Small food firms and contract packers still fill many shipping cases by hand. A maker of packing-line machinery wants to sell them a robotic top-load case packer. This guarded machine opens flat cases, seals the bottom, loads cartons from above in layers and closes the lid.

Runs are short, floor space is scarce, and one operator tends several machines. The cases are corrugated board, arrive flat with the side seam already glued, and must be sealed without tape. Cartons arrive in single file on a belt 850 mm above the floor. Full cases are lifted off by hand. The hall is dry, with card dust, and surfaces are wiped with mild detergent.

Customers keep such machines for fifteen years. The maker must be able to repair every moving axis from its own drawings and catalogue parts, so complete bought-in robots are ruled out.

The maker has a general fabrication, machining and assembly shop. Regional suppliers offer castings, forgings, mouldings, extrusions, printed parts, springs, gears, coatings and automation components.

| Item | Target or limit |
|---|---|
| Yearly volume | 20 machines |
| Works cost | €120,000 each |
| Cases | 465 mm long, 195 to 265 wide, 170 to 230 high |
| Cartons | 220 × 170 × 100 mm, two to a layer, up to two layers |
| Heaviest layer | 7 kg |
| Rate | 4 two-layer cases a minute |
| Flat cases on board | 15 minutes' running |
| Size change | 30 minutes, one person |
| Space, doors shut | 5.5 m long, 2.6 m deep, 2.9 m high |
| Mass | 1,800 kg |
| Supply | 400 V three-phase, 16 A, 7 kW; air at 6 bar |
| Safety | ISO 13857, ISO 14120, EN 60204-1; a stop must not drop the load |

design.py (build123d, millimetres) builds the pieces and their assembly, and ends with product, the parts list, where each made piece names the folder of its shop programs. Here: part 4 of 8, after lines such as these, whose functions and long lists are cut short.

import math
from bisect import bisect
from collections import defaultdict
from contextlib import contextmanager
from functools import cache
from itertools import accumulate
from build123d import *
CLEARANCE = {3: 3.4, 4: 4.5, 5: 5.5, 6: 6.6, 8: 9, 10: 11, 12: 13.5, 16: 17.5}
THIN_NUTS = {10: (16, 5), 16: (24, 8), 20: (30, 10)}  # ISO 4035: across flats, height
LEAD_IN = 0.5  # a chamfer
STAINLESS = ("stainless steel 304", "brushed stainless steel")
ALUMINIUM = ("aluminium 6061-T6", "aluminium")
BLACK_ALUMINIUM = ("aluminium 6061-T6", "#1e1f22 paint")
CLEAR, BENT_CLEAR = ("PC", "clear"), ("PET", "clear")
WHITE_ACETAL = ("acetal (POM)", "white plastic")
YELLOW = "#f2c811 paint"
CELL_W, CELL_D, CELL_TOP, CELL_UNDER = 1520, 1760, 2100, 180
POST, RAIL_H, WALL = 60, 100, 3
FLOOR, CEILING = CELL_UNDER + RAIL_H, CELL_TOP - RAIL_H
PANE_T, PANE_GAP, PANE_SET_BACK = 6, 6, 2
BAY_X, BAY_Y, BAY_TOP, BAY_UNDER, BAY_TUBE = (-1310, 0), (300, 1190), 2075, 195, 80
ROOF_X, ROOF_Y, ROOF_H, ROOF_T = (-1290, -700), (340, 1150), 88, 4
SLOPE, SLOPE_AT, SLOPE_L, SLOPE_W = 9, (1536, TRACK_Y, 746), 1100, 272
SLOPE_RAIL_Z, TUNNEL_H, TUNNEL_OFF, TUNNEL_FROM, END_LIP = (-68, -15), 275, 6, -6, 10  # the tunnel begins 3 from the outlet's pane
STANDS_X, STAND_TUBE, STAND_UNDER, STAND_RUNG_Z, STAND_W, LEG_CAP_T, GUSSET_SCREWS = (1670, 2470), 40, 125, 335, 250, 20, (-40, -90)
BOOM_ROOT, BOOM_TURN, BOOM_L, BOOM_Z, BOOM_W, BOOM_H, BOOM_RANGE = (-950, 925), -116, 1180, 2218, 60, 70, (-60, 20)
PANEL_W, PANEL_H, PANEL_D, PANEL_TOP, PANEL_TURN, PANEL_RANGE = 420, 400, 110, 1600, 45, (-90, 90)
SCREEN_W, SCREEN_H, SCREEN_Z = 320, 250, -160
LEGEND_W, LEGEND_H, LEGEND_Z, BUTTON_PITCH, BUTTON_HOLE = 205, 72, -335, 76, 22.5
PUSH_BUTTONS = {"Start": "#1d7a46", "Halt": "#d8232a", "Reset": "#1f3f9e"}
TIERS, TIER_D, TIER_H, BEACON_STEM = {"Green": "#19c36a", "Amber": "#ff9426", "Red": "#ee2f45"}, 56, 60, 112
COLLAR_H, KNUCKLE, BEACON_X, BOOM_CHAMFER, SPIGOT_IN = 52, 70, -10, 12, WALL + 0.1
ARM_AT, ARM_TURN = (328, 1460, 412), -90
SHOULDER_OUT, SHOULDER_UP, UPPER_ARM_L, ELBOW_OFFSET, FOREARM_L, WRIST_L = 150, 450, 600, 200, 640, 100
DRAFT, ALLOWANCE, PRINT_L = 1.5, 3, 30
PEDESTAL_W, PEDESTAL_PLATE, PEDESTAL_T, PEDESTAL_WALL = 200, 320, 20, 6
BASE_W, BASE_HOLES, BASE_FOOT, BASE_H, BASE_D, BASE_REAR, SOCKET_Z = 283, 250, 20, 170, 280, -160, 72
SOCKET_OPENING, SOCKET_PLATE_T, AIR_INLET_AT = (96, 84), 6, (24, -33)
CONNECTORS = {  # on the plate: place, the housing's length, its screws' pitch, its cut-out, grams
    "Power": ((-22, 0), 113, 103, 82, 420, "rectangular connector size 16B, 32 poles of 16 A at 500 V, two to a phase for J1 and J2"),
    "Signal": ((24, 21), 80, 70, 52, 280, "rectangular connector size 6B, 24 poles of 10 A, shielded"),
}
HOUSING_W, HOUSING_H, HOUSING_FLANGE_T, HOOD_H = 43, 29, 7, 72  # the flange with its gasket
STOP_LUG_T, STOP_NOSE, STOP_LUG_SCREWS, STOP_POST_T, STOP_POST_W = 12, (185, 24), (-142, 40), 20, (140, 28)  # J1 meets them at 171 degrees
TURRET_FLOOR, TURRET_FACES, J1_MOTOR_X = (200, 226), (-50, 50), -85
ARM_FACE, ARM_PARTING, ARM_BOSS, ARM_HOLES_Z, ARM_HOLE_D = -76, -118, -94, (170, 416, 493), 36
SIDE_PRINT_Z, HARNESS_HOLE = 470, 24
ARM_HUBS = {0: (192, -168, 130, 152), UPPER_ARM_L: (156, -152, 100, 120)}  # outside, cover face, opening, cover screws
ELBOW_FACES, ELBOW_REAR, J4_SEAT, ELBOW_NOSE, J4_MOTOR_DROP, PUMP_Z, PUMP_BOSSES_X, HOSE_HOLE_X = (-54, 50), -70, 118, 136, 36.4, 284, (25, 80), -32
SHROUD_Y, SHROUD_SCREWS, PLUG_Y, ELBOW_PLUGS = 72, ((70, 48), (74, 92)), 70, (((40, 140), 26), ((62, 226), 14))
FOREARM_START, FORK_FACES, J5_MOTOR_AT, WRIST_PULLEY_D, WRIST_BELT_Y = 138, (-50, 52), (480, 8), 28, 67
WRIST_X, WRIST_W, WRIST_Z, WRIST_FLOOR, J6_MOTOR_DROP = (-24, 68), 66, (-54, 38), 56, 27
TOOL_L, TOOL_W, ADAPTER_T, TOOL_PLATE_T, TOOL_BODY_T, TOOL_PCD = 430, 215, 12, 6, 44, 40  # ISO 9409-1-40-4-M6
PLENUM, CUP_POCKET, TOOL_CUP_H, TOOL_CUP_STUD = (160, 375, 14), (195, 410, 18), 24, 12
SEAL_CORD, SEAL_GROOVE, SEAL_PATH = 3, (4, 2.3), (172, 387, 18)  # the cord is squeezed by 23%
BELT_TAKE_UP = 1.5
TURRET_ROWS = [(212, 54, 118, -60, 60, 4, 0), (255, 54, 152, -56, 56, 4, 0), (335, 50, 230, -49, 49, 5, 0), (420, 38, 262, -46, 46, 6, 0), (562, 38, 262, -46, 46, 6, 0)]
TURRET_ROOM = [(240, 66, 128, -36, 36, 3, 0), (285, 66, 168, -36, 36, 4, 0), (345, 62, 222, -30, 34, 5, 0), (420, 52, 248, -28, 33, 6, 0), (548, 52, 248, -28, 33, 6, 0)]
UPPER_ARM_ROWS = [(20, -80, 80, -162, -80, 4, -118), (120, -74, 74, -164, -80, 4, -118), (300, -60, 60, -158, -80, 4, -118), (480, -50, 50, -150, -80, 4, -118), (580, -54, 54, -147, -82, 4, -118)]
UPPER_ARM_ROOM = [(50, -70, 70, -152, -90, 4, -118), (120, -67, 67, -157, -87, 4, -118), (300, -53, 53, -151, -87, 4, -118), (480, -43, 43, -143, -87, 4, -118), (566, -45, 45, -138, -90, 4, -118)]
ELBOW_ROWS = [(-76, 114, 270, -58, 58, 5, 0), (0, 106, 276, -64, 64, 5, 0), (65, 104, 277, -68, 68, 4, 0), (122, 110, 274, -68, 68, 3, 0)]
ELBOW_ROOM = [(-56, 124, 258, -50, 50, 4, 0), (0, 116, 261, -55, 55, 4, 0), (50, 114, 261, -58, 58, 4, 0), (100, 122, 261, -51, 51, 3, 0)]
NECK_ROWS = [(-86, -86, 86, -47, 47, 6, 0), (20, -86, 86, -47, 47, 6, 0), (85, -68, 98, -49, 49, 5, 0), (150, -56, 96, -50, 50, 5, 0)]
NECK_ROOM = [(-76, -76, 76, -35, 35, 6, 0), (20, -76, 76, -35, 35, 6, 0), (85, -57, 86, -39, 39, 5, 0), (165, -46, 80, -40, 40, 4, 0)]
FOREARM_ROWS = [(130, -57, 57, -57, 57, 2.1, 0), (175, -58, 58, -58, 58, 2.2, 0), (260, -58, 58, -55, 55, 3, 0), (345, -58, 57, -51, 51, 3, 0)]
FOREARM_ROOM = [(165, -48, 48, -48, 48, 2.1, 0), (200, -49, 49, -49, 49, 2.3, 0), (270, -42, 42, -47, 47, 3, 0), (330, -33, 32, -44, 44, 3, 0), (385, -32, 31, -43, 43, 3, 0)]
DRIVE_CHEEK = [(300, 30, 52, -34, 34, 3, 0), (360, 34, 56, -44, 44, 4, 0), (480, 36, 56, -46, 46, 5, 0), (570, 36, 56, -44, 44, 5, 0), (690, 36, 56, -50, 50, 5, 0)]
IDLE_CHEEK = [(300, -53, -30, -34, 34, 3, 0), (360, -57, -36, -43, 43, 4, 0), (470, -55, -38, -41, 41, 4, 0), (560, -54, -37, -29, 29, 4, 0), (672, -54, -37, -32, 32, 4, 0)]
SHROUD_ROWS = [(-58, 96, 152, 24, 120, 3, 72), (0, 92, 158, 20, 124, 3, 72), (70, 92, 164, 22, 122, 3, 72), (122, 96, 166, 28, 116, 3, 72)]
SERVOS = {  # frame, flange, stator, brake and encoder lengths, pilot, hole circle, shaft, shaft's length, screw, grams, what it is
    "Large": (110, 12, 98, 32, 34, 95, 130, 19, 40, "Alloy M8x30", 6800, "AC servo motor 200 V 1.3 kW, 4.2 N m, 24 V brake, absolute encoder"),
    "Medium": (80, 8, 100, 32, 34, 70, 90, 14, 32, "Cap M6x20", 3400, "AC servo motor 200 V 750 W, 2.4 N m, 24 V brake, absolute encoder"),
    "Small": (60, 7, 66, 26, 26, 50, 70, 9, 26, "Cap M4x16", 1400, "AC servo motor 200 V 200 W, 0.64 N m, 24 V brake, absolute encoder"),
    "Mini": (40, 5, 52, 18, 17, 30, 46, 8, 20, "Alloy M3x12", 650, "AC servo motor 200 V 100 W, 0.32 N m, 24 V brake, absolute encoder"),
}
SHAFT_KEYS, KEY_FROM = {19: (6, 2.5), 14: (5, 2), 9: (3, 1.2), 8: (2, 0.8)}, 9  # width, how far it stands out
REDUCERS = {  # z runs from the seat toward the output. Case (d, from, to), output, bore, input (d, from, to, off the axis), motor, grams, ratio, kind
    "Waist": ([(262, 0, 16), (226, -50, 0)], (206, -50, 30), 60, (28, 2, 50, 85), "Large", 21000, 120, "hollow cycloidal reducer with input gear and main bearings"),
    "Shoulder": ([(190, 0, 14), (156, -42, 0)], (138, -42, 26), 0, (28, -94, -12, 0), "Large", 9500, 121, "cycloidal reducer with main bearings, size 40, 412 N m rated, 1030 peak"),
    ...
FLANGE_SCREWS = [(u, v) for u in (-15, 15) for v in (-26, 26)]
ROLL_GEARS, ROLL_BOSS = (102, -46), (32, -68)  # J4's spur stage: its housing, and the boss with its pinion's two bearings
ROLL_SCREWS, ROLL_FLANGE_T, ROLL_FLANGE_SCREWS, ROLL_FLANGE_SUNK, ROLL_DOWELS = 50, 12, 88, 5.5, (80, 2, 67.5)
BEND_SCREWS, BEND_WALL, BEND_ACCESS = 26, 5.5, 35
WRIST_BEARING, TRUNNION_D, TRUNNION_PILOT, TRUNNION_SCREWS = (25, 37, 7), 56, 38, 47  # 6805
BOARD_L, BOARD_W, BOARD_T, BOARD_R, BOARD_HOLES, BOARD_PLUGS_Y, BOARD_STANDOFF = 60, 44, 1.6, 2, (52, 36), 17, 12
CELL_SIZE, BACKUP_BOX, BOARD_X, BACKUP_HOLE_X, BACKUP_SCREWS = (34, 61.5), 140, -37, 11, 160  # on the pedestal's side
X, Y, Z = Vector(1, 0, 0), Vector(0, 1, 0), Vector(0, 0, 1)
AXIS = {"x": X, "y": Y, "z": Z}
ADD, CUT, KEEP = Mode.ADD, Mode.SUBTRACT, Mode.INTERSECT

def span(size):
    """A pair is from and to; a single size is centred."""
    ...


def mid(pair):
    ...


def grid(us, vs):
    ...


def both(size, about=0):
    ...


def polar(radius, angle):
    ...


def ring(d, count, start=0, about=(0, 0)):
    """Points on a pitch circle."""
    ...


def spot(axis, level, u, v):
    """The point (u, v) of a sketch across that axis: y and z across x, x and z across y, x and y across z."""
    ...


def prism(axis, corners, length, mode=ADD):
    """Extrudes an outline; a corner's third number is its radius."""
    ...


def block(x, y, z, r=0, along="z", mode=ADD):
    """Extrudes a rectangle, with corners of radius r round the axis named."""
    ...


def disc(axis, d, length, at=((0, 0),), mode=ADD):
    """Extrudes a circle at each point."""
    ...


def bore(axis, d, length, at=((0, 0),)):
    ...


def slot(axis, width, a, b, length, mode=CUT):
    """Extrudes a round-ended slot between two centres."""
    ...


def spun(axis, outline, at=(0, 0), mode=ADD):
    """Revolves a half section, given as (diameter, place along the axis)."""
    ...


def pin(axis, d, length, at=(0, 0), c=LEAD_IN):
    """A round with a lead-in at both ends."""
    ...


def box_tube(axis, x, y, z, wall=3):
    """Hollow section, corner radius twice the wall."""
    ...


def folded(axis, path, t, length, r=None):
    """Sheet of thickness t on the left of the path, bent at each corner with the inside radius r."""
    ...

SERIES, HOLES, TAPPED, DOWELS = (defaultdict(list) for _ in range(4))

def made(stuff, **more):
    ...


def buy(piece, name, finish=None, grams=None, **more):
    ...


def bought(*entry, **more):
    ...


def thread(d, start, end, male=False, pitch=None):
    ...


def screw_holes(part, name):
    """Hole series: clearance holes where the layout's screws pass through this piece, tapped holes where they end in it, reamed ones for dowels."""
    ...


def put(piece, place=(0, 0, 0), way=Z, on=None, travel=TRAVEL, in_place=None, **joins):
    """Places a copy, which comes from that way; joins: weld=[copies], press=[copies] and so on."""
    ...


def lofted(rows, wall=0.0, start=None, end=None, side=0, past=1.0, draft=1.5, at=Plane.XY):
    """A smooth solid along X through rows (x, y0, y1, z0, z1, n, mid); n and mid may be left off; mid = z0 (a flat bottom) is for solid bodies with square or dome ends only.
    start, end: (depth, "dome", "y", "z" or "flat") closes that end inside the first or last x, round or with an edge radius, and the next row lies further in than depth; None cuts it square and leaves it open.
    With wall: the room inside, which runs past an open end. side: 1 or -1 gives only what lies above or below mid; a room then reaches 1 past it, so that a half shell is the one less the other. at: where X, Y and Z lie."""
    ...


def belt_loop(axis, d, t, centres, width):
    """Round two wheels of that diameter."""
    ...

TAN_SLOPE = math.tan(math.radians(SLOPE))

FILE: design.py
@made(STAINLESS)
def make_leg_cap():
    with BuildPart() as p:
        block(STAND_TUBE, STAND_TUBE, (0, LEG_CAP_T), r=2 * WALL)
        screw_holes(p, "Leg cap")
    return p.part


@bought("stainless levelling foot 60, stem M16, with its lock nut", "stainless steel", 440, threads=[thread(16, (0, 0, 0), (0, 0, -50), True)])
def make_stand_foot():
    """Upside down: the floor lies at z = STAND_UNDER."""
    with BuildPart() as p:
        spun("z", [(0, -50), (14, -50), (16, -49), (16, STAND_UNDER - 24), (30, STAND_UNDER - 18), (60, STAND_UNDER - 8), (60, STAND_UNDER), (0, STAND_UNDER)])
        prism("z", ring(24, 6), (STAND_UNDER - 40, STAND_UNDER - 26))
        prism("z", ring(THIN_NUTS[16][0] / math.cos(math.pi / 6), 6), (0, THIN_NUTS[16][1]))
    return p.part


@made(STAINLESS)
def make_tunnel_spacer():
    with BuildPart() as p:
        disc("y", 20, TUNNEL_OFF)
        screw_holes(p, "Tunnel spacer")
    return p.part


@made(BENT_CLEAR)
def make_tunnel():
    """Its ends stand plumb."""
    half, low, knee = SLOPE_W / 2 + TUNNEL_OFF + PANE_T, SLOPE_RAIL_Z[0] + 12, TUNNEL_H - 20
    lean = (knee - low) * TAN_SLOPE
    with BuildPart() as p:
        folded("x", [(half, low), (half, TUNNEL_H), (-half, TUNNEL_H), (-half, low)], PANE_T, (-60, SLOPE_L), 8)
        prism("y", [(TUNNEL_FROM, low), (SLOPE_L, low), (SLOPE_L - lean, knee), (SLOPE_L - lean, TUNNEL_H), (TUNNEL_FROM - lean, TUNNEL_H), (TUNNEL_FROM - lean, knee)], 3 * half, KEEP)
        screw_holes(p, "Tunnel")
    return p.part


# ======================================================================================================================
# Boom and operator panel
# ======================================================================================================================
BOOM_GREY = "#8b8e96 paint"
BOOM_RISE = BOOM_Z - BAY_TOP - ROOF_H

ROOT_JOINT, PANEL_JOINT = "support arm swivel, top-mounted, with stops and friction brake", "support arm panel coupling, with stops and friction brake"


def boom_section(wide, high, inset=0):
    """The profile's eight corners."""
    a, b, c = wide / 2 - inset, high / 2 - inset, BOOM_CHAMFER - 0.6 * inset
    return [(a, b - c), (a - c, b), (c - a, b), (-a, b - c), (-a, c - b), (c - a, -b), (a - c, -b), (a, c - b)]


def sector(start, end, inner, outer, z):
    prism("z", [polar(inner, start), polar(outer, start), polar(outer, end), polar(inner, end)], z)


def swivel_base(limits, name):
    """A flange with a hollow journal and two stops."""
    with BuildPart() as p:
        spun("z", [(36, 0), (124, 0), (124, 8), (60, 8), (60, 24), (66, 24), (66, 30), (36, 30)])
        sector(170 + limits[0] - 10, 170 + limits[0], 48, 60, (8, 18))
        sector(190 + limits[1], 190 + limits[1] + 10, 48, 60, (8, 18))
        screw_holes(p, name)
    return p.part


def swivel_hub(top):
    spun("z", [(60.06, 8.05), (88, 8.05), (88, top), (36, top), (36, 30.1), (66.2, 30.1), (66.2, 23.95), (60.06, 23.95)])
    sector(170, 190, 42, 59, (9, 17))


@bought(ROOT_JOINT, BOOM_GREY, 600)
def make_boom_swivel_base():
    return swivel_base(BOOM_RANGE, "Boom swivel base")


@bought(ROOT_JOINT, BOOM_GREY, 1100)
def make_boom_swivel_head():
    top = BOOM_RISE + BOOM_H / 2
    with BuildPart() as p:
        swivel_hub(34)
        prism("y", [(-44, 32), (KNUCKLE, 32), (KNUCKLE, top), (0, top), (-44, top - 30)], BOOM_W + 6)
        prism("x", [(y, BOOM_RISE + z) for y, z in boom_section(BOOM_W, BOOM_H, SPIGOT_IN)], (KNUCKLE, KNUCKLE + 60))
        bore("z", 36, (0, BOOM_RISE + 16))
        bore("x", 34, (0, KNUCKLE + 60), [(0, BOOM_RISE)])
        screw_holes(p, "Boom swivel head")
    return p.part


@made(("aluminium 6063-T6", BOOM_GREY))
def make_boom_tube():
    with BuildPart() as p:
        for inset, mode in ((0, ADD), (WALL, CUT)):
            prism("x", boom_section(BOOM_W, BOOM_H, inset), (0, BOOM_L - 2 * KNUCKLE), mode)
        screw_holes(p, "Boom tube")
    return p.part


@bought("support arm elbow, 90 degrees", BOOM_GREY, 1000)
def make_boom_elbow():
    half = BOOM_H / 2 + 5
    with BuildPart() as p:
        prism("y", [(-KNUCKLE, half), (10, half, 10), (half, 0, 10), (half, -KNUCKLE), (-half, -KNUCKLE), (-half, -half, 10), (-KNUCKLE, -half)], BOOM_W + 8)
        chamfer([edge for edge in p.edges() if abs(edge.center().Y) > BOOM_W / 2 and min(edge.center().X, edge.center().Z) > 1 - KNUCKLE], 8)
        prism("x", boom_section(BOOM_W, BOOM_H, SPIGOT_IN), (-KNUCKLE - 60, -KNUCKLE))
        prism("z", boom_section(BOOM_H, BOOM_W, SPIGOT_IN), (-KNUCKLE - 60, -KNUCKLE))
        bore("x", 36, (-KNUCKLE - 60, 20))
        bore("z", 32, (-KNUCKLE - 60, 0))
        bore("z", 16, (0, half), [(BEACON_X, 0)])
        screw_holes(p, "Boom elbow")
    TAPPED["Boom elbow"].append(thread(16, (BEACON_X, 0, half), (BEACON_X, 0, half - 20)))
    return p.part


DROP_L = BOOM_Z - KNUCKLE - PANEL_TOP - COLLAR_H


@made(("aluminium 6063-T6", BOOM_GREY))
def make_drop_tube():
    with BuildPart() as p:
        for inset, mode in ((0, ADD), (WALL, CUT)):
            prism("z", boom_section(BOOM_H, BOOM_W, inset), (-DROP_L, 0), mode)
        screw_holes(p, "Drop tube")
    return p.part


@bought(PANEL_JOINT, BOOM_GREY, 600)
def make_panel_coupling_flange():
    return swivel_base(PANEL_RANGE, "Panel coupling flange")


@bought(PANEL_JOINT, BOOM_GREY, 800)
def make_panel_coupling_collar():
    with BuildPart() as p:
        swivel_hub(COLLAR_H)
        spun("z", [(86, 22), (124, 22), (124, COLLAR_H - 8), (108, COLLAR_H), (86, COLLAR_H)])
        with BuildSketch(Plane.XY.offset(COLLAR_H)):
            Polygon(*boom_section(BOOM_H, BOOM_W, SPIGOT_IN), rotation=BOOM_TURN - PANEL_TURN)
            Circle(18, mode=CUT)
        extrude(amount=60)
        screw_holes(p, "Panel coupling collar")
    return p.part


def panel_outline(inset):
    x, top, low, c = PANEL_W / 2 - inset, -inset, inset - PANEL_H, 24 - 0.6 * inset
    return [(u, v, 10) for u, v in ((c - x, top), (x - c, top), (x, top - c), (x, low + c), (x - c, low), (c - x, low), (-x, low + c), (-x, top - c))]


@bought("cast aluminium operator enclosure 420 x 400 x 110", "#5b5a58 paint", 5200)
def make_panel_enclosure():
    half = PANEL_D / 2
    with BuildPart() as p:
        prism("y", panel_outline(0), PANEL_D)
        chamfer(p.edges().group_by(Axis.Y)[0], 5)
        prism("y", panel_outline(14), (6 - half, half), CUT)
        block(SCREEN_W - 30, PANEL_D, both(SCREEN_H - 30, SCREEN_Z), mode=CUT)
        bore("y", BUTTON_HOLE, PANEL_D, [(k * BUTTON_PITCH, LEGEND_Z) for k in (-1, 0, 1)])
        bore("z", 36, (-20, 0))
        screw_holes(p, "Panel enclosure")
    return p.part


@made(("aluminium 5052-H32", "#5b5a58 paint"))
def make_panel_back():
    with BuildPart() as p:
        prism("y", panel_outline(0), (0, 3))
        screw_holes(p, "Panel back")
    return p.part


TERMINAL = "10 inch touchscreen terminal 24 V 30 W, with its clamps"


@bought(TERMINAL, "#b9babd plastic", 2200)
def make_screen_bezel():
    with BuildPart() as p:
        block(SCREEN_W, (-8, 0), SCREEN_H, r=8, along="y")
        block(SCREEN_W - 30.4, (0, 60), SCREEN_H - 30.4)
        block(250, (-8, -5), 186, r=4, along="y", mode=CUT)
        screw_holes(p, "Screen bezel")
    return p.part


@bought(TERMINAL, "#bcd3f7 plastic", 300)
def make_screen_glass():
    with BuildPart() as p:
        block(214, (-7, -5), 160)
    return p.part


@made(("aluminium 5052-H32", "#e6e6e8 paint"))
def make_legend_plate():
    with BuildPart() as p:
        block(LEGEND_W, (-1.5, 0), LEGEND_H, r=4, along="y")
        bore("y", BUTTON_HOLE, 4, [(k * BUTTON_PITCH, 0) for k in (-1, 0, 1)])
    return p.part


for unit, colour in PUSH_BUTTONS.items():
    buy(f"{unit} button", "lit push button 22 mm, 24 V", f"{colour} plastic", 45, threads=[thread(22, (0, 0, 0), (0, 20, 0), True, 1)])


@bought("ring nut M22 x 1", "black plastic", threads=[thread(22, (0, 0, 0), (0, 6, 0), pitch=1)])
def make_button_nut():
    with BuildPart() as p:
        prism("y", ring(31, 8), (0, 6))
        bore("y", 22, (0, 6))
    return p.part


def make_button(unit):
    with BuildPart() as p:
        spun("y", [(0, -11), (22, -11), (23, -9), (28, -9), (30, -7), (30, 0), (22, 0), (22, 20), (20, 20), (20, 44), (0, 44)])
    return p.part


BEACON = "signal tower 24 V, three LED tiers, stem M16"
for unit, colour in TIERS.items():
    buy(f"{unit} tier", BEACON, f"{colour} plastic", 70)


@bought(BEACON, "#7d8088 plastic", 220, threads=[thread(16, (0, 0, 0), (0, 0, -14), True)])
def make_beacon_stem():
    with BuildPart() as p:
        spun("z", [(9, -14), (16, -14), (16, 0), (40, 0), (26, 30), (24, BEACON_STEM - 36), (TIER_D, BEACON_STEM - 30), (TIER_D, BEACON_STEM), (9, BEACON_STEM)])
    return p.part


def make_tier(unit):
    with BuildPart() as p:
        pin("z", TIER_D, (0, TIER_H), c=1.5)
        bore("z", 9, (0, TIER_H - 6 * (unit == "Red")))
    return p.part


# ======================================================================================================================
# Arm: motors and reducers
# ======================================================================================================================
for unit, (*_, grams, sold_as) in SERVOS.items():
    for part, finish, share in (("stator", "#1e1f22 paint", 0.56), ("rotor", "steel", 0.2), ("bearing", "steel", 0), ("brake", "#2c2d31 paint", 0.15), ("encoder", "#d02c3a plastic", 0.06)):
        buy(f"{unit} servo {part}", sold_as, finish, round(grams * share))
for unit, (*_, grams, ratio, kind) in REDUCERS.items():
    in_case = {"Waist": 0.22, "Bend": 0.36, "Flange": 0.6}.get(unit, 0.26)
    for part, finish, share in (("case", YELLOW if unit == "Roll" else "blackened steel", in_case), ("output", "steel", 0.97 - in_case), ("input", "steel", 0), ("seal", "black rubber", 0)):
        buy(f"{unit} reducer {part}", f"{kind}, {ratio}:1 in all", finish, round(grams * share))


def servo_bearings(unit):
    """Outside diameter, width, and where the two stand."""
    _, flange, stator, *_, shaft, _, _, _, _ = SERVOS[unit]
    wide = round(0.55 * shaft)
    return 2 * shaft + 2, wide, (-2 - wide, -stator)


def make_servo_stator(unit):
    """The flange face lies on z = 0, the shaft points to +z."""
    frame, flange, stator, _, _, pilot, _, shaft, *_ = SERVOS[unit]
    outer, wide, (front, rear) = servo_bearings(unit)
    with BuildPart() as p:
        block(frame, frame, (-flange, 0), r=frame / 8)
        prism("z", ring((frame - 2) / math.cos(math.pi / 8), 8, 22.5), (-stator, -flange))
        spun("z", [(0, 0), (pilot - 0.03, 0), (pilot - 0.03, 2), (pilot - 1, 2.5), (0, 2.5)])
        gap = 0.56 * frame
        spun("z", [(0, 3), (shaft + 0.06, 3), (shaft + 0.06, -2), (outer, -2), (outer, front - 1), (gap, front - 1), (gap, rear + wide + 1), (outer, rear + wide + 1), (outer, rear), (0, rear)], mode=CUT)
        screw_holes(p, f"{unit} servo stator")
    return p.part


def make_servo_rotor(unit):
    frame, _, stator, brake, encoder, _, _, shaft, out, *_ = SERVOS[unit]
    _, wide, (front, rear) = servo_bearings(unit)
    with BuildPart() as p:
        pin("z", shaft, (-stator - brake - encoder / 2, out))
        wide_key, proud = SHAFT_KEYS[shaft]
        block((0, shaft / 2 + proud), wide_key, (KEY_FROM, out - 2))
        disc("z", shaft + 3, (rear + wide + 0.05, front - 0.05))
        disc("z", 0.56 * frame - 1, (rear + wide + 4, front - 4))  # magnets
        disc("z", 0.6 * frame, both(2, -stator - brake / 2))  # brake disc
        disc("z", 0.5 * frame, both(1, -stator - brake - encoder / 4))  # code disc
    return p.part


def make_servo_bearing(unit):
    outer, wide, _ = servo_bearings(unit)
    with BuildPart() as p:
        disc("z", outer, (0, wide))
        bore("z", SERVOS[unit][7] + 0.03, (0, wide))
    return p.part


def make_servo_brake(unit):
    frame, _, _, brake, _, _, _, shaft, *_ = SERVOS[unit]
    with BuildPart() as p:
        prism("z", ring((frame - 2) / math.cos(math.pi / 8), 8, 22.5), brake)
        bore("z", shaft + 1, brake)
        bore("z", 0.6 * frame + 2, 2.4)
    return p.part


def make_servo_encoder(unit):
    frame, _, _, _, encoder, *_ = SERVOS[unit]
    with BuildPart() as p:
        spun("z", [(0.6 * frame, 0), (0.86 * frame, 0), (0.82 * frame, 4 - encoder), (0.82 * frame - 8, -encoder), (0, -encoder), (0, -0.7 * encoder), (0.6 * frame, -0.7 * encoder)])
    return p.part


def seal_room(unit):
    case, (out, _, _), *_ = REDUCERS[unit]
    front = max(c[2] for c in case)
    return out + (2 if unit == "Flange" else 5), (front - 4, front)


def race(unit):
    """The ring of the output's bearing."""
    case, (out, back, _), *_ = REDUCERS[unit]
    return out + 1.5, (back + 3, back + 9)


def make_reducer_case(unit):
    case, (out, back, front), hollow, (pinion, _, _, off), *_ = REDUCERS[unit]
    with BuildPart() as p:
        for k, (d, *z) in enumerate(case):
            disc("z", d - k * (0.14 if d > 100 else 0.04), tuple(z))  # the second is the pilot
        if unit == "Roll":  # the quill slides into the pinion, which runs in its own bearings, and passes it torque only
            disc("z", ROLL_GEARS[0], (ROLL_GEARS[1], back))
            disc("z", ROLL_BOSS[0], (ROLL_BOSS[1], back), [(-off, 0)])
            spun("z", [(0, ROLL_BOSS[1]), (pinion + 3, ROLL_BOSS[1]), (pinion + 0.06, ROLL_BOSS[1] + 3), (pinion + 0.06, back), (0, back)], (-off, 0), CUT)
            bore("z", hollow, (ROLL_BOSS[1], back))
        bore("z", out + 0.06, (back - 0.3 * (unit == "Roll"), front))
        bore("z", race(unit)[0] + 0.06, both(6.1, mid(race(unit)[1])))
        bore("z", *seal_room(unit))
        if unit == "Flange":
            bore("z", hollow, (-3, back))
            bore("z", out + 0.06, (back - 0.3, back))
            bore("z", pinion + 0.6, (-3, back), [(-off, 0)])
            bore("z", 7.4, (22, 27), FLANGE_SCREWS)
        screw_holes(p, f"{unit} reducer case")
    return p.part


def make_reducer_output(unit):
    _, (out, back, front), hollow, (pinion, start, end, off), *_ = REDUCERS[unit]
    with BuildPart() as p:
        pin("z", out, (back, front))
        disc("z", *race(unit))
        if hollow:
            bore("z", hollow, (back, front))
        if unit == "Waist" or not off:
            bore("z", pinion + 0.06, (start - 0.05, end + 0.05), [(-off, 0)])
        if unit == "Flange":
            bore("z", 6, (front - 8, front), [(TOOL_PCD / 2, 0)])
        for place, d, length in DOWELS[f"{unit} reducer output"]:
            bore("z", d, (front - length / 2, front), [(place.position.X, place.position.Y)])
        screw_holes(p, f"{unit} reducer output")
    return p.part


def keyed_bore(axis, shaft, length):
    wide, proud = SHAFT_KEYS[shaft]
    bore(axis, shaft + 0.02, length)
    block((0, shaft / 2 + proud + 0.1), *[length if k == axis else wide + 0.02 for k in "yz"], mode=CUT)


def make_reducer_input(unit):
    _, _, _, (pinion, start, end, _), motor, *_ = REDUCERS[unit]
    with BuildPart() as p:
        pin("z", pinion, (start, end))
        if unit == "Flange":
            disc("z", pinion + 3, (start, start + 5))  # the hub of its set screw
        if motor:
            shaft, reach = SERVOS[motor][7:9]
            socket = (end - reach + 4, end) if unit == "Waist" else (start, start + reach - 3.5)
            keyed_bore("z", shaft, socket)
            screw_holes(p, f"{unit} reducer input")
    return p.part


def make_reducer_seal(unit):
    with BuildPart() as p:
        disc("z", *seal_room(unit))
        bore("z", 1.16 * REDUCERS[unit][1][0] - 0.16 * seal_room(unit)[0], seal_room(unit)[1])  # the lip is squeezed by 16%
    return p.part


# ======================================================================================================================
# Arm: castings. Each is its outside less its core, with the seats that are machined in it.
# A seat: the side that it is cut from, its floor, its diameter, its centre (or two), the height that is cleared,
# and FIT if it locates a pilot or a bearing.
# ======================================================================================================================
CAST_YELLOW, FIT = ("aluminium A356", YELLOW), "fit"
TAPER = math.tan(math.radians(DRAFT))
UP_THE_LINK, ALONG_THE_LINK = Plane(origin=(0, 0, 0), x_dir=Z, z_dir=Y), Plane(origin=(0, 0, 0), x_dir=X, z_dir=-Y)


def hub(axis, d, length, parting, at=(0, 0), r=3):
    """A round along the pull, drafted both ways from the parting."""
    a, b = span(length)
    widest = min(max(parting, a), b)
    size = lambda h: d - 2 * TAPER * abs(h - widest)
    side = [(size(a) - 2 * r, a), (size(a + r), a + r)] * (a < widest) + [(d, widest)] + [(size(b - r), b - r), (size(b) - 2 * r, b)] * (b > widest)
    spun(axis, [(0, a), *side, (0, b)], at)


def boss(axis, d, length, at, pull):
    """A round that lies in the parting; its ends slope for draft."""
    a, b = span(length)
    fall = TAPER * d
    third = next(k for k in "xyz" if k not in (axis, pull))
    parting = spot(axis, 0, *at).dot(AXIS[pull])
    roof = [(u, parting + v) for u, v in ((a, 0), (a + fall, d), (b - fall, d), (b, 0), (b - fall, -d), (a + fall, -d))]
    with BuildPart() as p:
        disc(axis, d, (a, b), [at])
        prism(third, roof if axis < pull else [(v, u) for u, v in roof], 2000, KEEP)
    return p.part


def drafted_ends(x0, x1, pull):
    fall = TAPER * 200
    prism("z" if pull == "y" else "y", [(x0, 0), (x0 + fall, 200), (x1 - fall, 200), (x1, 0), (x1 - fall, -200), (x0 + fall, -200)], 2000, KEEP)


def cut_seats(seats):
    for side, level, d, at, high, *fit in seats:
        out = int(side[0] + "1")
        mouth = level + out * high
        if fit:
            spun(side[1], [(0, level), (d, level), (d, mouth - out * LEAD_IN), (d + 2 * LEAD_IN, mouth), (0, mouth)], at, CUT)
        elif isinstance(at, list):
            slot(side[1], d, *at, (level, mouth))
        else:
            bore(side[1], d, (level, mouth), [at])


def casting(name, outside, core, seats):
    with BuildPart() as p:
        add(outside)
        add(core, mode=CUT)
        cut_seats(seats)
        screw_holes(p, name)
    return p.part


@cache
def base_outside():
    with BuildPart() as p:
        with BuildSketch(Plane.XY.offset(-ALLOWANCE)):
            RectangleRounded(BASE_W + 4, BASE_W + 4, 16)
        extrude(amount=BASE_FOOT + 2 * ALLOWANCE, taper=DRAFT)
        with BuildSketch(Plane.XY.offset(-ALLOWANCE)):
            with Locations((BASE_REAR + 44, 0)):
                RectangleRounded(104, 150, 12)
        extrude(amount=2 * SOCKET_Z, taper=DRAFT)
        hub("z", BASE_D, (-ALLOWANCE, BASE_H + ALLOWANCE), -ALLOWANCE)
    return p.part


@cache
def base_core():
    top, flange = BASE_H + ALLOWANCE + PRINT_L, BASE_H - 26
    with BuildPart() as p:
        spun("z", [(0, -ALLOWANCE - PRINT_L), (BASE_D - 26, -ALLOWANCE - PRINT_L), (BASE_D - 24, -ALLOWANCE), (BASE_D - 31, flange - 12), (220, flange), (216, top), (0, top)])
        with BuildSketch(Plane.XY.offset(BASE_FOOT)):
            with Locations((BASE_REAR + 50, 0)):
                RectangleRounded(74, 120, 12)
        extrude(amount=2 * SOCKET_Z - BASE_FOOT - 16, taper=DRAFT)
        with BuildSketch(Plane.XY.offset(-ALLOWANCE)):  # this print shapes the sockets' face
            with Locations((BASE_REAR - PRINT_L / 2, 0)):
                Rectangle(PRINT_L + 10, 156)
        extrude(amount=2 * SOCKET_Z + 2, taper=DRAFT)
        block((BASE_REAR, BASE_REAR + 6), 160, (-ALLOWANCE, 2 * SOCKET_Z), mode=CUT)
        block((BASE_REAR - 1, BASE_REAR + 20), SOCKET_OPENING[0], both(SOCKET_OPENING[1], SOCKET_Z), r=6, along="x")
    return p.part


BASE_SEATS = [
    ("-z", 0, 420, (0, 0), 4), ("+z", BASE_H, 290, (0, 0), 4), ("+z", BASE_H - 52, 226, (0, 0), 52, FIT),
    *[("+z", BASE_FOOT, 30, at, 4) for at in grid(both(BASE_HOLES), both(BASE_HOLES))],
]


@made(("cast iron", "#2b2c30 paint"))
def make_arm_base():
    return casting("Arm base", base_outside(), base_core(), BASE_SEATS)


@cache
def turret_outside():
    floor = boss("z", 280, (TURRET_FLOOR[0] - 8.5, TURRET_FLOOR[1] + 5), (-12, 0), "y")
    with BuildPart() as p:
        add(lofted(TURRET_ROWS, end=(112, "z"), at=UP_THE_LINK))
        hub("y", 200, (TURRET_FACES[0] - ALLOWANCE, -10), 0, (SHOULDER_OUT, SHOULDER_UP))
        hub("y", 164, (10, TURRET_FACES[1] + ALLOWANCE), 0, (SHOULDER_OUT, SHOULDER_UP))
        add(floor)
    return p.part


@cache
def turret_core():
    with BuildPart() as p:
        add(lofted(TURRET_ROOM, start=(20, "dome"), end=(98, "z"), at=UP_THE_LINK))
        hub("y", 149, (TURRET_FACES[0] - PRINT_L, -10), 0, (SHOULDER_OUT, SHOULDER_UP))
        hub("y", 88, (10, TURRET_FACES[1] + PRINT_L), 0, (SHOULDER_OUT, SHOULDER_UP))
    return p.part


TURRET_SCREWS = [polar(85, side * a) for side in (-1, 1) for a in range(68, 117, 16)]
TURRET_SEATS = [
    ("-z", TURRET_FLOOR[0] - 3, 290, (-12, 0), 8), ("-z", TURRET_FLOOR[0], 206.05, (0, 0), 3, FIT), ("-z", TURRET_FLOOR[1] + 6, 50, (0, 0), 32), ("-z", TURRET_FLOOR[1] + 6, 34, (J1_MOTOR_X, 0), 32),
    ("+z", TURRET_FLOOR[1], 156, (J1_MOTOR_X, 0), 6), ("+z", TURRET_FLOOR[1] - 4, 95, (J1_MOTOR_X, 0), 4, FIT),
    *[("+z", TURRET_FLOOR[1] - 2, 22, at, 8) for at in TURRET_SCREWS],
    ("-y", TURRET_FACES[0], 204, (SHOULDER_OUT, SHOULDER_UP), 4), ("-y", -6, 156, (SHOULDER_OUT, SHOULDER_UP), 44, FIT),
    ("+y", TURRET_FACES[1], 168, (SHOULDER_OUT, SHOULDER_UP), 4), ("+y", 28, 95, (SHOULDER_OUT, SHOULDER_UP), 22, FIT),
]


@made(CAST_YELLOW)
def make_turret():
    return casting("Turret", turret_outside(), turret_core(), TURRET_SEATS)


@cache
def upper_arm_outside():
    with BuildPart() as p:
        add(lofted(UPPER_ARM_ROWS, at=UP_THE_LINK))
        for z, (d, face, _, _) in ARM_HUBS.items():
            hub("y", d, (face - ALLOWANCE, ARM_FACE + 2 + ALLOWANCE), ARM_PARTING, (0, z), 6)
    return p.part


@cache
def upper_arm_core():
    side_print = boss("x", ARM_HOLE_D, (-50 - PRINT_L, -30), (ARM_PARTING, SIDE_PRINT_Z), "y")
    with BuildPart() as p:
        add(lofted(UPPER_ARM_ROOM, start=(24, "dome"), end=(24, "dome"), at=UP_THE_LINK))
        for z, (d, face, opening, _) in ARM_HUBS.items():
            hub("y", d - 20, (face + 11, ARM_BOSS - ALLOWANCE), ARM_PARTING, (0, z), 6)
            hub("y", opening - 5, (face - PRINT_L, face + 20), ARM_PARTING, (0, z))
        for z in ARM_HOLES_Z:
            hub("y", ARM_HOLE_D + 1, (ARM_BOSS, ARM_FACE + PRINT_L / 2), ARM_PARTING, (0, z))
        add(side_print)
    return p.part


UPPER_ARM_SEATS = [
    *[seat for (z, (d, face, opening, _)), reducer in zip(ARM_HUBS.items(), ("Shoulder", "Elbow")) for seat in (
        ("+y", ARM_FACE + 2, d + 4, (0, z), 4), ("+y", ARM_FACE, REDUCERS[reducer][1][0] + 0.05, (0, z), 2, FIT),
        ("-y", face, d + 4, (0, z), 4), ("-y", ARM_BOSS, opening, (0, z), ARM_BOSS - face))],
    *[("-y", -136, 9, (0, z), 30) for z in ARM_HOLES_Z[::2]],  # tooling holes
]


@made(CAST_YELLOW)
def make_upper_arm():
    return casting("Upper arm", upper_arm_outside(), upper_arm_core(), UPPER_ARM_SEATS)


@cache
def elbow_outside():
    nose = boss("x", 152, (J4_SEAT - 24, ELBOW_NOSE + 5), (0, ELBOW_OFFSET), "y")
    pads = [boss("z", 34, (PUMP_Z - 24, PUMP_Z + 4), (x, 0), "y") for x in PUMP_BOSSES_X]
    with BuildPart() as p:
        add(lofted(ELBOW_ROWS, at=ALONG_THE_LINK))
        drafted_ends(ELBOW_REAR - 5, J4_SEAT + 3, "y")
        add(lofted(NECK_ROWS, start=(86, "z"), at=UP_THE_LINK))
        add([nose, *pads])
        hub("y", 158, (ELBOW_FACES[0] - ALLOWANCE, -10), 0)
        hub("y", 116, (10, ELBOW_FACES[1] + ALLOWANCE), 0)
        for at, d in ELBOW_PLUGS:
            hub("y", d + 12, (30, PLUG_Y + ALLOWANCE), 0, at, 1)
        for at in SHROUD_SCREWS:
            hub("y", 24, (30, SHROUD_Y + ALLOWANCE), 0, at, 1)
    return p.part


@cache
def elbow_core():
    prints = [boss("x", 108, (80, ELBOW_NOSE + PRINT_L), (0, ELBOW_OFFSET), "y"), boss("x", 42, (ELBOW_REAR - PRINT_L, -40), (0, ELBOW_OFFSET - J4_MOTOR_DROP), "y")]
    with BuildPart() as p:
        add(lofted(ELBOW_ROOM, at=ALONG_THE_LINK))
        drafted_ends(-55, 99, "y")
        add(lofted(NECK_ROOM, start=(76, "z"), at=UP_THE_LINK))
        add(prints)
        hub("y", 115, (ELBOW_FACES[0] - PRINT_L, -10), 0)
        hub("y", 63, (10, ELBOW_FACES[1] + PRINT_L), 0)
    return p.part


ELBOW_SEATS = [
    ("-y", ELBOW_FACES[0], 162, (0, 0), 4), ("-y", -12, 122, (0, 0), 42, FIT),
    ("+y", ELBOW_FACES[1], 120, (0, 0), 4), ("+y", 30, 70, (0, 0), 20, FIT), *[("+y", SHROUD_Y, 28, at, 4) for at in SHROUD_SCREWS],
    ("+x", ELBOW_NOSE, 160, (0, ELBOW_OFFSET), 6), ("+x", J4_SEAT, 141, (0, ELBOW_OFFSET), 18), ("+x", J4_SEAT - 40, 116, (0, ELBOW_OFFSET), 40, FIT),
    ("-x", ELBOW_REAR, 200, (0, 192), 6), ("-x", ELBOW_REAR + 18, 50, (0, ELBOW_OFFSET - J4_MOTOR_DROP), 18, FIT),
    *[("+z", PUMP_Z, 38, (x, 0), 5) for x in PUMP_BOSSES_X], ("+z", 250, 34, (HOSE_HOLE_X, 0), 28),
    *[seat for at, d in ELBOW_PLUGS for seat in (("+y", PLUG_Y, d + 16, at, 4), ("+y", 38, d, at, PLUG_Y - 38, FIT))],
]


@made(CAST_YELLOW)
def make_elbow_casing():
    return casting("Elbow casing", elbow_outside(), elbow_core(), ELBOW_SEATS)


@cache
def forearm_outside():
    with BuildPart() as p:
        add(lofted(FOREARM_ROWS))
        drafted_ends(FOREARM_START - 7, FOREARM_ROWS[-1][0] - 1, "z")
        add(lofted(DRIVE_CHEEK, end=(50, "y")))
        add(lofted(IDLE_CHEEK, end=(32, "y")))
    return p.part


@cache
def forearm_core():
    rear_print = boss("x", 48, (FOREARM_START - PRINT_L - 7, FOREARM_START + 40), (0, 0), "z")
    with BuildPart() as p:
        add(lofted(FOREARM_ROOM))
        drafted_ends(FOREARM_ROOM[0][0] + 1, FOREARM_ROOM[-1][0] - 1, "z")
        add(rear_print)
    return p.part


CLIP_SCREWS = ((400, 22), (460, 20), (520, 16))  # they shut the holes for a tool's hose clips
FOREARM_SEAT = FOREARM_START + ROLL_FLANGE_T
FOREARM_SEATS = [
    ("-x", FOREARM_START - 2, 122, (0, 0), 6), ("-x", FOREARM_SEAT, 104.05, (0, 0), ROLL_FLANGE_T + 2, FIT), ("-x", FOREARM_SEAT + 20, ROLL_SCREWS + 14, (0, 0), 20),
    ("+y", FORK_FACES[1], 110, [(422, 0), (FOREARM_L, 0)], 6), ("+y", 33, 56, (FOREARM_L, 0), 19, FIT), ("+y", 33, 56, J5_MOTOR_AT, 19),
    *[("-y", FORK_FACES[0], 10, at, 8) for at in CLIP_SCREWS], ("-y", FORK_FACES[0], TRUNNION_D + 4, (FOREARM_L, 0), 5), ("-y", -35, TRUNNION_PILOT, (FOREARM_L, 0), 15, FIT),
]


@made(CAST_YELLOW)
def make_forearm():
    return casting("Forearm", forearm_outside(), forearm_core(), FOREARM_SEATS)


# ======================================================================================================================
# Arm: wrist, covers, pump and tool
# ======================================================================================================================
WRIST_POCKET = (45, (WRIST_Z[0] + 4, WRIST_Z[1] - 8), 8.5)
BEND_SEAT_Y = 1.5 + BEND_WALL - WRIST_W / 2
WRIST_SEATS = [
    ("-x", WRIST_FLOOR + 4, 30, (0, -J6_MOTOR_DROP), 4, FIT),
    ("+x", WRIST_X[1] - 3.5, 28, (0, 0), 3.5, FIT), ("+x", WRIST_FLOOR - 1, 16, (0, 0), 10), ("+x", WRIST_FLOOR + 2, 16, (0, -J6_MOTOR_DROP), 10),
    ("-y", 1.5 - WRIST_W / 2, 46.05, (0, 0), 1.5, FIT),
    ("+y", BEND_SEAT_Y, BEND_ACCESS, (0, 0), WRIST_W / 2 - BEND_SEAT_Y),  # J5's screws go in through the bearing's seat
    ("+y", WRIST_W / 2 - WRIST_BEARING[2], WRIST_BEARING[1] - 0.02, (0, 0), WRIST_BEARING[2], FIT),
]


@made(STAINLESS)
def make_roll_flange():
    """Is screwed into the forearm from behind, and then to J4's output through the fork's mouth, before the wrist goes in."""
    d, hole, t = REDUCERS["Roll"][1][0], REDUCERS["Roll"][2] + 2, ROLL_FLANGE_T
    with BuildPart() as p:
        spun("z", [(hole + 1, 0), (d - 1, 0), (d, LEAD_IN), (d, t - LEAD_IN), (d - 1, t), (hole + 1, t), (hole, t - LEAD_IN), (hole, LEAD_IN)])
        bore("z", 10, (0, ROLL_FLANGE_SUNK), ring(ROLL_FLANGE_SCREWS, 8))
        bore("z", 6, (0, t), ring(*ROLL_DOWELS)[1:])
        screw_holes(p, "Roll flange")
    return p.part


@made(("aluminium 6061-T6", YELLOW))
def make_wrist_housing():
    wide, high, r = WRIST_POCKET
    with BuildPart() as p:
        block(WRIST_X, WRIST_W, WRIST_Z, r=10, along="x")
        block((WRIST_X[0], WRIST_FLOOR), wide, high, r=r, along="x", mode=CUT)
        cut_seats(WRIST_SEATS)
        screw_holes(p, "Wrist housing")
    return p.part


@made(("stainless steel 304", YELLOW))
def make_wrist_trunnion():
    shoulder, rim, pilot, seat = -WRIST_W / 2 - FORK_FACES[0], TRUNNION_D, TRUNNION_PILOT - 0.03, WRIST_BEARING[0] + 0.01
    with BuildPart() as p:
        spun("y", [(0, -5), (rim - 1, -5), (rim, -4.5), (rim, 0), (pilot, 0), (pilot, shoulder - 4), (pilot - 1, shoulder - 3.5), (28, shoulder - 3.5), (28, shoulder), (seat, shoulder), (seat, shoulder + 6.3), (seat - 1, shoulder + 6.8), (0, shoulder + 6.8)])
        screw_holes(p, "Wrist trunnion")
    return p.part


@bought("BEARING 6805")
def make_wrist_inner_ring():
    with BuildPart() as p:
        disc("z", 28.8, (0, WRIST_BEARING[2]))
        bore("z", WRIST_BEARING[0], (0, WRIST_BEARING[2]))
    return p.part


@bought("BEARING 6805")
def make_wrist_outer_ring():
    with BuildPart() as p:
        disc("z", WRIST_BEARING[1], (0, WRIST_BEARING[2]))
        bore("z", 28.84, (0, WRIST_BEARING[2]))
    return p.part


@made(ALUMINIUM)
def make_bend_motor_plate():
    with BuildPart() as p:
        prism("y", [(-46, -10, 6), (-24, -27, 6), (24, -27, 6), (46, -10, 6), (46, 10, 6), (24, 27, 6), (-24, 27, 6), (-46, 10, 6)], (0, 5))
        bore("y", SERVOS["Mini"][5] + 0.3, (0, 5))
        for x in both(76):
            slot("y", CLEARANCE[4], *grid(both(2 * BELT_TAKE_UP, x), [0]), (0, 5))  # to tension the belt
        screw_holes(p, "Bend motor plate")
    return p.part


def wrist_pulley():
    d = WRIST_PULLEY_D
    spun("y", [(0, -6), (d + 4, -6), (d + 4, -5), (d, -5), (d, 5), (d + 4, 5), (d + 4, 6), (0, 6)])


@bought("timing pulley GT3, 30 teeth, bore 8 with keyway", "aluminium", 16)
def make_motor_pulley():
    with BuildPart() as p:
        wrist_pulley()
        keyed_bore("y", SERVOS["Mini"][7], 12)
        screw_holes(p, "Motor pulley")
    return p.part


@bought("timing pulley GT3, 30 teeth, bore 12", "aluminium", 15)
def make_reducer_pulley():
    with BuildPart() as p:
        wrist_pulley()
        bore("y", REDUCERS["Bend"][3][0] - 0.02, 12)
        screw_holes(p, "Reducer pulley")
    return p.part


@bought("timing belt 411-3GT-9", "black rubber", 10, material="rubber")
def make_wrist_belt():
    return belt_loop("y", WRIST_PULLEY_D, 1.5, (J5_MOTOR_AT, (FOREARM_L, 0)), 9)


PRINTED = ("PA12", YELLOW)
BELT_COVER_SCREWS, BELT_COVER_H = grid((412, 572), both(60)), 26


@made(PRINTED)
def make_forearm_cover():
    def outline(inset):
        return [(372 + inset, 34 - inset, 20), (372 + inset, inset - 34, 20), (450, inset - 44, 100), (570, inset - 42, 200), (FOREARM_L + 48 - inset, inset - 50, 44 - inset), (FOREARM_L + 48 - inset, 50 - inset, 44 - inset), (570, 42 - inset, 200), (450, 44 - inset, 100)]
    with BuildPart() as p:
        prism("y", outline(0), (0, BELT_COVER_H))
        fillet(p.edges().group_by(Axis.Y)[-1], 5)
        prism("y", outline(2.5), (0, BELT_COVER_H - 3.5), CUT)
        disc("y", 11, (0, BELT_COVER_H - 3), BELT_COVER_SCREWS)
        bore("y", 8, (BELT_COVER_H - 4, BELT_COVER_H), BELT_COVER_SCREWS)
        screw_holes(p, "Forearm cover")
    return p.part


def hub_cover(z, name):
    """The harness passes its rounded eye, on the joint's axis."""
    d, _, opening, _ = ARM_HUBS[z]
    with BuildPart() as p:
        spun("y", [(HARNESS_HOLE + 3, -14), (opening - 40, -13), (opening - 10, -10), (opening + 6, -5), (d - 18, -5), (d - 15, -3), (d - 15, 0), (opening - 0.6, 0), (opening - 0.6, 3), (opening - 6, 3), (opening - 6, -5), (opening - 40, -10), (HARNESS_HOLE + 6, -10.5), (HARNESS_HOLE + 3, -9), (HARNESS_HOLE, -10.5), (HARNESS_HOLE, -12.5)])
        screw_holes(p, name)
    return p.part


@made(PRINTED)
def make_shoulder_cover():
    return hub_cover(0, "Shoulder cover")


@made(PRINTED)
def make_elbow_cover():
    return hub_cover(UPPER_ARM_L, "Elbow cover")


@made(PRINTED)
def make_cable_shroud():
    """Guards the plugs of the elbow's motor."""
    ends = dict(start=(30, "dome"), end=(26, "dome"), side=1, at=UP_THE_LINK)
    with BuildPart() as p:
        add(lofted(SHROUD_ROWS, **ends))
        block((58, 100), (SHROUD_Y, SHROUD_Y + 5), (34, 104), r=8, along="y")
        add(lofted(SHROUD_ROWS, 3, **ends), mode=CUT)
        screw_holes(p, "Cable shroud")
    return p.part


def bung(d):
    with BuildPart() as p:
        spun("y", [(0, 2.5), (d + 4, 2), (d + 7, 0), (d + 0.04, 0), (d + 0.04, -8), (d - 2, -9), (d - 4, -9), (d - 4, 0), (0, 0)])
    return p.part


@bought("ribbed sealing plug 26", "white plastic")
def make_inspection_plug():
    return bung(ELBOW_PLUGS[0][1])


@bought("ribbed sealing plug 14", "nickel")
def make_grease_plug():
    return bung(ELBOW_PLUGS[1][1])


@made(STAINLESS)
def make_pump_bracket():
    with BuildPart() as p:
        folded("x", [(-46, 44), (-46, 0), (46, 0), (46, 44)], 3, (8, 275))
        screw_holes(p, "Pump bracket")
    return p.part


PUMP = "multistage vacuum ejector with filter, silencer, gauge, vacuum check valve, vacuum switch, a 24 V supply valve that stays open without power, and a 24 V blow-off valve that stays shut"
PUMP_PARTS_Z, BLOW_OFF_X, VACUUM_SWITCH_X = (60, 86), (226, 284), (124, 154)  # on the pump's far side

@bought(PUMP, "#1c1c1e plastic", 1190)
def make_vacuum_pump():
    """The arm lifts only once its vacuum switch reads -0.4 bar, which an open cup prevents, and leaves the case only once the vacuum has gone."""
    with BuildPart() as p:
        block((130, 262), 60, (0, 50))
        block((112, 292), 76, (48, 124), r=12, along="x")
        block((290, 334), 116, (56, 108), r=8, along="x")
        spun("x", [(12, 72), (30, 72), (34, 92), (52, 96), (52, 114), (12, 114)], (0, 98))
        spun("y", [(0, -38), (20, -38), (20, -50), (54, -52), (54, -76), (0, -76)], (190, 118))
        block(VACUUM_SWITCH_X, (-60, -38), PUMP_PARTS_Z, r=3, along="y")
        screw_holes(p, "Vacuum pump")
    return p.part


@bought(PUMP, "#1fb57a plastic", 90)
def make_pump_valve():
    with BuildPart() as p:
        prism("x", [(-58, 108), (58, 108), (58, 70), (66, 70, 3), (66, 122, 6), (-58, 122, 4)], (292, 330))
        disc("y", 16, (66, 68), grid([311], (84, 104)))
    return p.part


@bought(PUMP, "#1c1c1e plastic", 80)
def make_blow_off_valve():
    """Lets 300 l/min of supply air into the tool's hose, behind the check valve: the 0.8 l that the vacuum has taken are back in 0.16 s."""
    with BuildPart() as p:
        block(BLOW_OFF_X, (-60, -38), PUMP_PARTS_Z, r=3, along="y")
    return p.part


@made(ALUMINIUM)
def make_tool_adapter():
    flange = REDUCERS["Flange"][1][0] + 0.05
    with BuildPart() as p:
        spun("z", [(16, 0), (flange, 0), (flange, -1.5), (flange + 1, -2), (97, -2), (98, -1.5), (98, ADAPTER_T - 0.5), (97, ADAPTER_T), (16, ADAPTER_T)])
        bore("z", 11, (ADAPTER_T - 6.5, ADAPTER_T), ring(TOOL_PCD, 4, 45))
        bore("z", 6.03, (0, ADAPTER_T), [(TOOL_PCD / 2, 0)])
        screw_holes(p, "Tool adapter")
    return p.part


@made(BLACK_ALUMINIUM)
def make_tool_plate():
    with BuildPart() as p:
        block(TOOL_W, TOOL_L, (0, TOOL_PLATE_T), r=6)
        bore("z", 10.5, (0, TOOL_PLATE_T))
        screw_holes(p, "Tool plate")
    return p.part


TOOL_CUPS = grid(both(100), (-150, -50, 50, 150))


@made(WHITE_ACETAL)
def make_tool_body():
    with BuildPart() as p:
        block(TOOL_W, TOOL_L, (0, TOOL_BODY_T), r=6)
        wide, length, r = SEAL_PATH
        for grown, mode in ((SEAL_GROOVE[0], CUT), (-SEAL_GROOVE[0], ADD)):
            block(wide + grown, length + grown, (0, SEAL_GROOVE[1]), r=r + grown / 2, mode=mode)
        block(*PLENUM[:2], (0, PLENUM[2]), r=12, mode=CUT)
        block(*CUP_POCKET[:2], (TOOL_BODY_T - CUP_POCKET[2], TOOL_BODY_T), r=12, mode=CUT)
        screw_holes(p, "Tool body")
    return p.part


@bought("O-ring 340 x 3, NBR", "black rubber", material="rubber")
def make_tool_seal():
    """As it lies in its groove."""
    with BuildPart() as p:
        with BuildSketch(mode=Mode.PRIVATE) as outline:
            RectangleRounded(*SEAL_PATH)
        path = outline.sketch.wire()
        with BuildSketch(Plane(origin=path @ 0, z_dir=path % 0)):
            Circle(SEAL_CORD / 2)
        sweep(path=path)
    return p.part


TOOL_CUP = "silicone bellows cup 50 on a fitting M6 with sealing ring"


@bought(TOOL_CUP, "aluminium", 6, material="aluminium", threads=[thread(6, (0, 0, 0), (0, 0, -TOOL_CUP_STUD), True)])
def make_cup_fitting():
    with BuildPart() as p:
        prism("z", ring(16, 6), (0, 4))
        disc("z", 6, (-TOOL_CUP_STUD, 0))
        bore("z", 3.5, (-TOOL_CUP_STUD, 4))
    return p.part


@bought(TOOL_CUP, "#e4e4e6 rubber", 16, material="silicone")
def make_tool_cup():
    with BuildPart() as p:
        spun("z", [(3.5, 4), (20, 4), (22, 7), (46, 11), (30, 16), (50, TOOL_CUP_H), (42, TOOL_CUP_H), (22, 16), (3.5, 10)])
    return p.part


@bought("rotary push-in bulkhead fitting M10 for a tube of 10, with sealing ring", "nickel", 30, threads=[thread(10, (0, 0, 0), (0, 0, TOOL_PLATE_T + 8), True)])
def make_tool_swivel():
    """Its shoulder lies on z = 0, and its thread passes the plate."""
    with BuildPart() as p:
        pin("z", 15.5, (-20, 0))
        disc("z", 10, (0, TOOL_PLATE_T + 8))
        bore("z", 7, (-20, TOOL_PLATE_T + 8))
        bore("z", 10, (-20, -6))
    return p.part


@bought("push-in bulkhead union M20 for tubes of 10", "nickel", 45, threads=[thread(20, (0, 0, 0), (0, 0, 16), True, 1.5)])
def make_air_inlet():
    """Its shoulder lies on z = 0."""
    with BuildPart() as p:
        prism("z", ring(25, 6), (-6, 0))
        pin("z", 20, (-14, 16))
        spun("z", [(0, -14), (10, -14), (10, -1), (8, -1), (8, 3), (10, 3), (10, 16), (0, 16)], mode=CUT)
    return p.part


@made(STAINLESS)
def make_pedestal_tube():
    with BuildPart() as p:
        box_tube("z", PEDESTAL_W, PEDESTAL_W, (0, ARM_AT[2] - PEDESTAL_T - FLOOR), PEDESTAL_WALL)
        screw_holes(p, "Pedestal tube")
    return p.part


@made(STAINLESS)
def make_pedestal_plate():
    with BuildPart() as p:
        block(PEDESTAL_PLATE, PEDESTAL_PLATE, (-PEDESTAL_T, 0), r=20)
        bore("z", 120, (-PEDESTAL_T, 0))
        screw_holes(p, "Pedestal plate")
    return p.part


@made(STAINLESS)
def make_waist_stop():
    """Stands on the pedestal's front edge. The turret's lug meets it just past either end of J1's range."""
    (foot, top), high = STOP_POST_W, TURRET_FLOOR[0] - 4
    with BuildPart() as p:
        prism("x", [(-foot / 2, -PEDESTAL_T), (foot / 2, -PEDESTAL_T), (foot / 2, 0), (top / 2, high - 20), (top / 2, high), (-top / 2, high), (-top / 2, high - 20), (-foot / 2, 0)], (0, STOP_POST_T))
    return p.part


@made(STAINLESS)
def make_waist_lug():
    (tip, wide), (x, pitch) = STOP_NOSE, STOP_LUG_SCREWS
    half = [(x + 9, pitch / 2 + 12, 6), (x - 10, pitch / 2 + 12, 6), (x - 10, wide / 2, 4), (-tip, wide / 2, 2)]
    with BuildPart() as p:
        prism("z", half + [(u, -v, r) for u, v, r in half[::-1]], (-STOP_LUG_T, 0))
        screw_holes(p, "Waist lug")
    return p.part


@made(("aluminium 5052-H32", "#2b2c30 paint"))
def make_socket_plate():
    """In its coordinates x is up, and z points into the base."""
    with BuildPart() as p:
        block(122, 126, (-SOCKET_PLATE_T, 0), r=8)
        for (x, y), _, _, cut_out, *_ in CONNECTORS.values():
            block(both(35, x), both(cut_out, y), (-SOCKET_PLATE_T, 0), r=2, mode=CUT)
        bore("z", 20.5, (-SOCKET_PLATE_T, 0), [AIR_INLET_AT])
        screw_holes(p, "Socket plate")
    return p.part


for unit, (*_, grams, sold_as) in CONNECTORS.items():
    for part in ("socket", "plug"):
        buy(f"{unit} {part}", f"{sold_as}, keyed, with bulkhead housing, locking lever and side-entry hood", "#8b8e96 paint", grams // 2)


def make_base_socket(unit):
    """Its flange lies on z = 0, and its insert passes the plate."""
    _, length, _, cut_out, *_ = CONNECTORS[unit]
    with BuildPart() as p:
        block(HOUSING_W, length, (-HOUSING_FLANGE_T, 0), r=4)
        block(HOUSING_W - 3, cut_out + 8, (-HOUSING_H, 0), r=6)
        block(27, cut_out - 8, (0, SOCKET_PLATE_T + 10), r=2)
        screw_holes(p, f"{unit} socket")
    return p.part


def make_base_plug(unit):
    end = CONNECTORS[unit][3] / 2 + 4
    with BuildPart() as p:
        prism("x", [(-end, -HOUSING_H), (end, -HOUSING_H), (end, -HOOD_H, 8), (20 - end, -HOOD_H, 8), (-end, 16 - HOOD_H, 8)], HOUSING_W - 3)
        disc("y", 24, (0, end + 14), [(0, 20 - HOOD_H)])
    return p.part


@bought("lock nut M20 x 1.5", "nickel", threads=[thread(20, (0, 0, 0), (0, 0, 3), pitch=1.5)])
def make_panel_nut():
    with BuildPart() as p:
        prism("z", ring(27, 6), (0, 3))
        bore("z", 20, (0, 3))
    return p.part


@bought("hexagon spacer M3 x 12, male and female", "brass", threads=[thread(3, (0, 0, 0), (0, 0, -4), True)])
def make_board_spacer():
    with BuildPart() as p:
        prism("z", ring(6.3, 6), (0, BOARD_STANDOFF))
        disc("z", 3, (-4, 0))
        bore("z", 3, (1, BOARD_STANDOFF))
    TAPPED["Board spacer"] = [thread(3, (0, 0, BOARD_STANDOFF), (0, 0, 1))]
    return p.part


@made(("FR4", "green plastic"))
def make_backup_board():
    """Feeds the encoders' backup inputs from the cell; a new cell is plugged in before the old one is taken off."""
    with BuildPart() as p:
        block(BOARD_L, BOARD_W, (0, BOARD_T), r=BOARD_R)
        bore("z", 3.2, (0, BOARD_T), grid(both(BOARD_HOLES[0]), both(BOARD_HOLES[1])))
    return p.part


@bought("lithium primary cell ER34615, 3.6 V 19 Ah, with lead and plug", "#7a3fa0 plastic", 105)
def make_backup_cell():
    with BuildPart() as p:
        pin("y", *CELL_SIZE)
    return p.part


CELL_ROOM = (CELL_SIZE[0] + 0.6, CELL_SIZE[1] + 0.6)
CELL_X = (BACKUP_BOX - CELL_ROOM[0]) / 2


@made(("PA12", "#2b2c30 paint"))
def make_backup_cover():
    """The cell lies in it, behind a rib."""
    (deep, high), wall = CELL_ROOM, 3
    with BuildPart() as p:
        block(BACKUP_BOX + 2 * wall, high + 2 * wall, (0, deep + wall), r=wall + 1)
        block(BACKUP_SCREWS + 14, 20, (0, 4), r=6)
        block(BACKUP_BOX, high, (0, deep), r=1, mode=CUT)
        block((CELL_X - deep / 2 - wall, CELL_X - deep / 2), (-high / 2, high / 2 - 14), (0, deep))
        screw_holes(p, "Backup cover")
    return p.part


# ======================================================================================================================
# Layout, in the order of assembly
# ======================================================================================================================
# ---- Cell frame: two mitred rings and the posts between them, TIG welded
def rail_ring(z):
    front = put("Front rail", (0, 0, z))
    right = put("Right rail", Pos(CELL_W, 0, z) * Rot(0, 0, 90), weld=front)
    rear = put("Front rail", Pos(CELL_W, CELL_D, z) * Rot(0, 0, 180), weld=right)
    left = put("Right rail", Pos(0, CELL_D, z) * Rot(0, 0, -90), weld=[rear, front])
    return dict(front=front, right=right, rear=rear, left=left)


def rails_at(rails, x, y):
    return [rails["front" if y < POST else "rear" if y >= CELL_D - POST else "left" if x < POST else "right"]]


sill = rail_ring(CELL_UNDER)
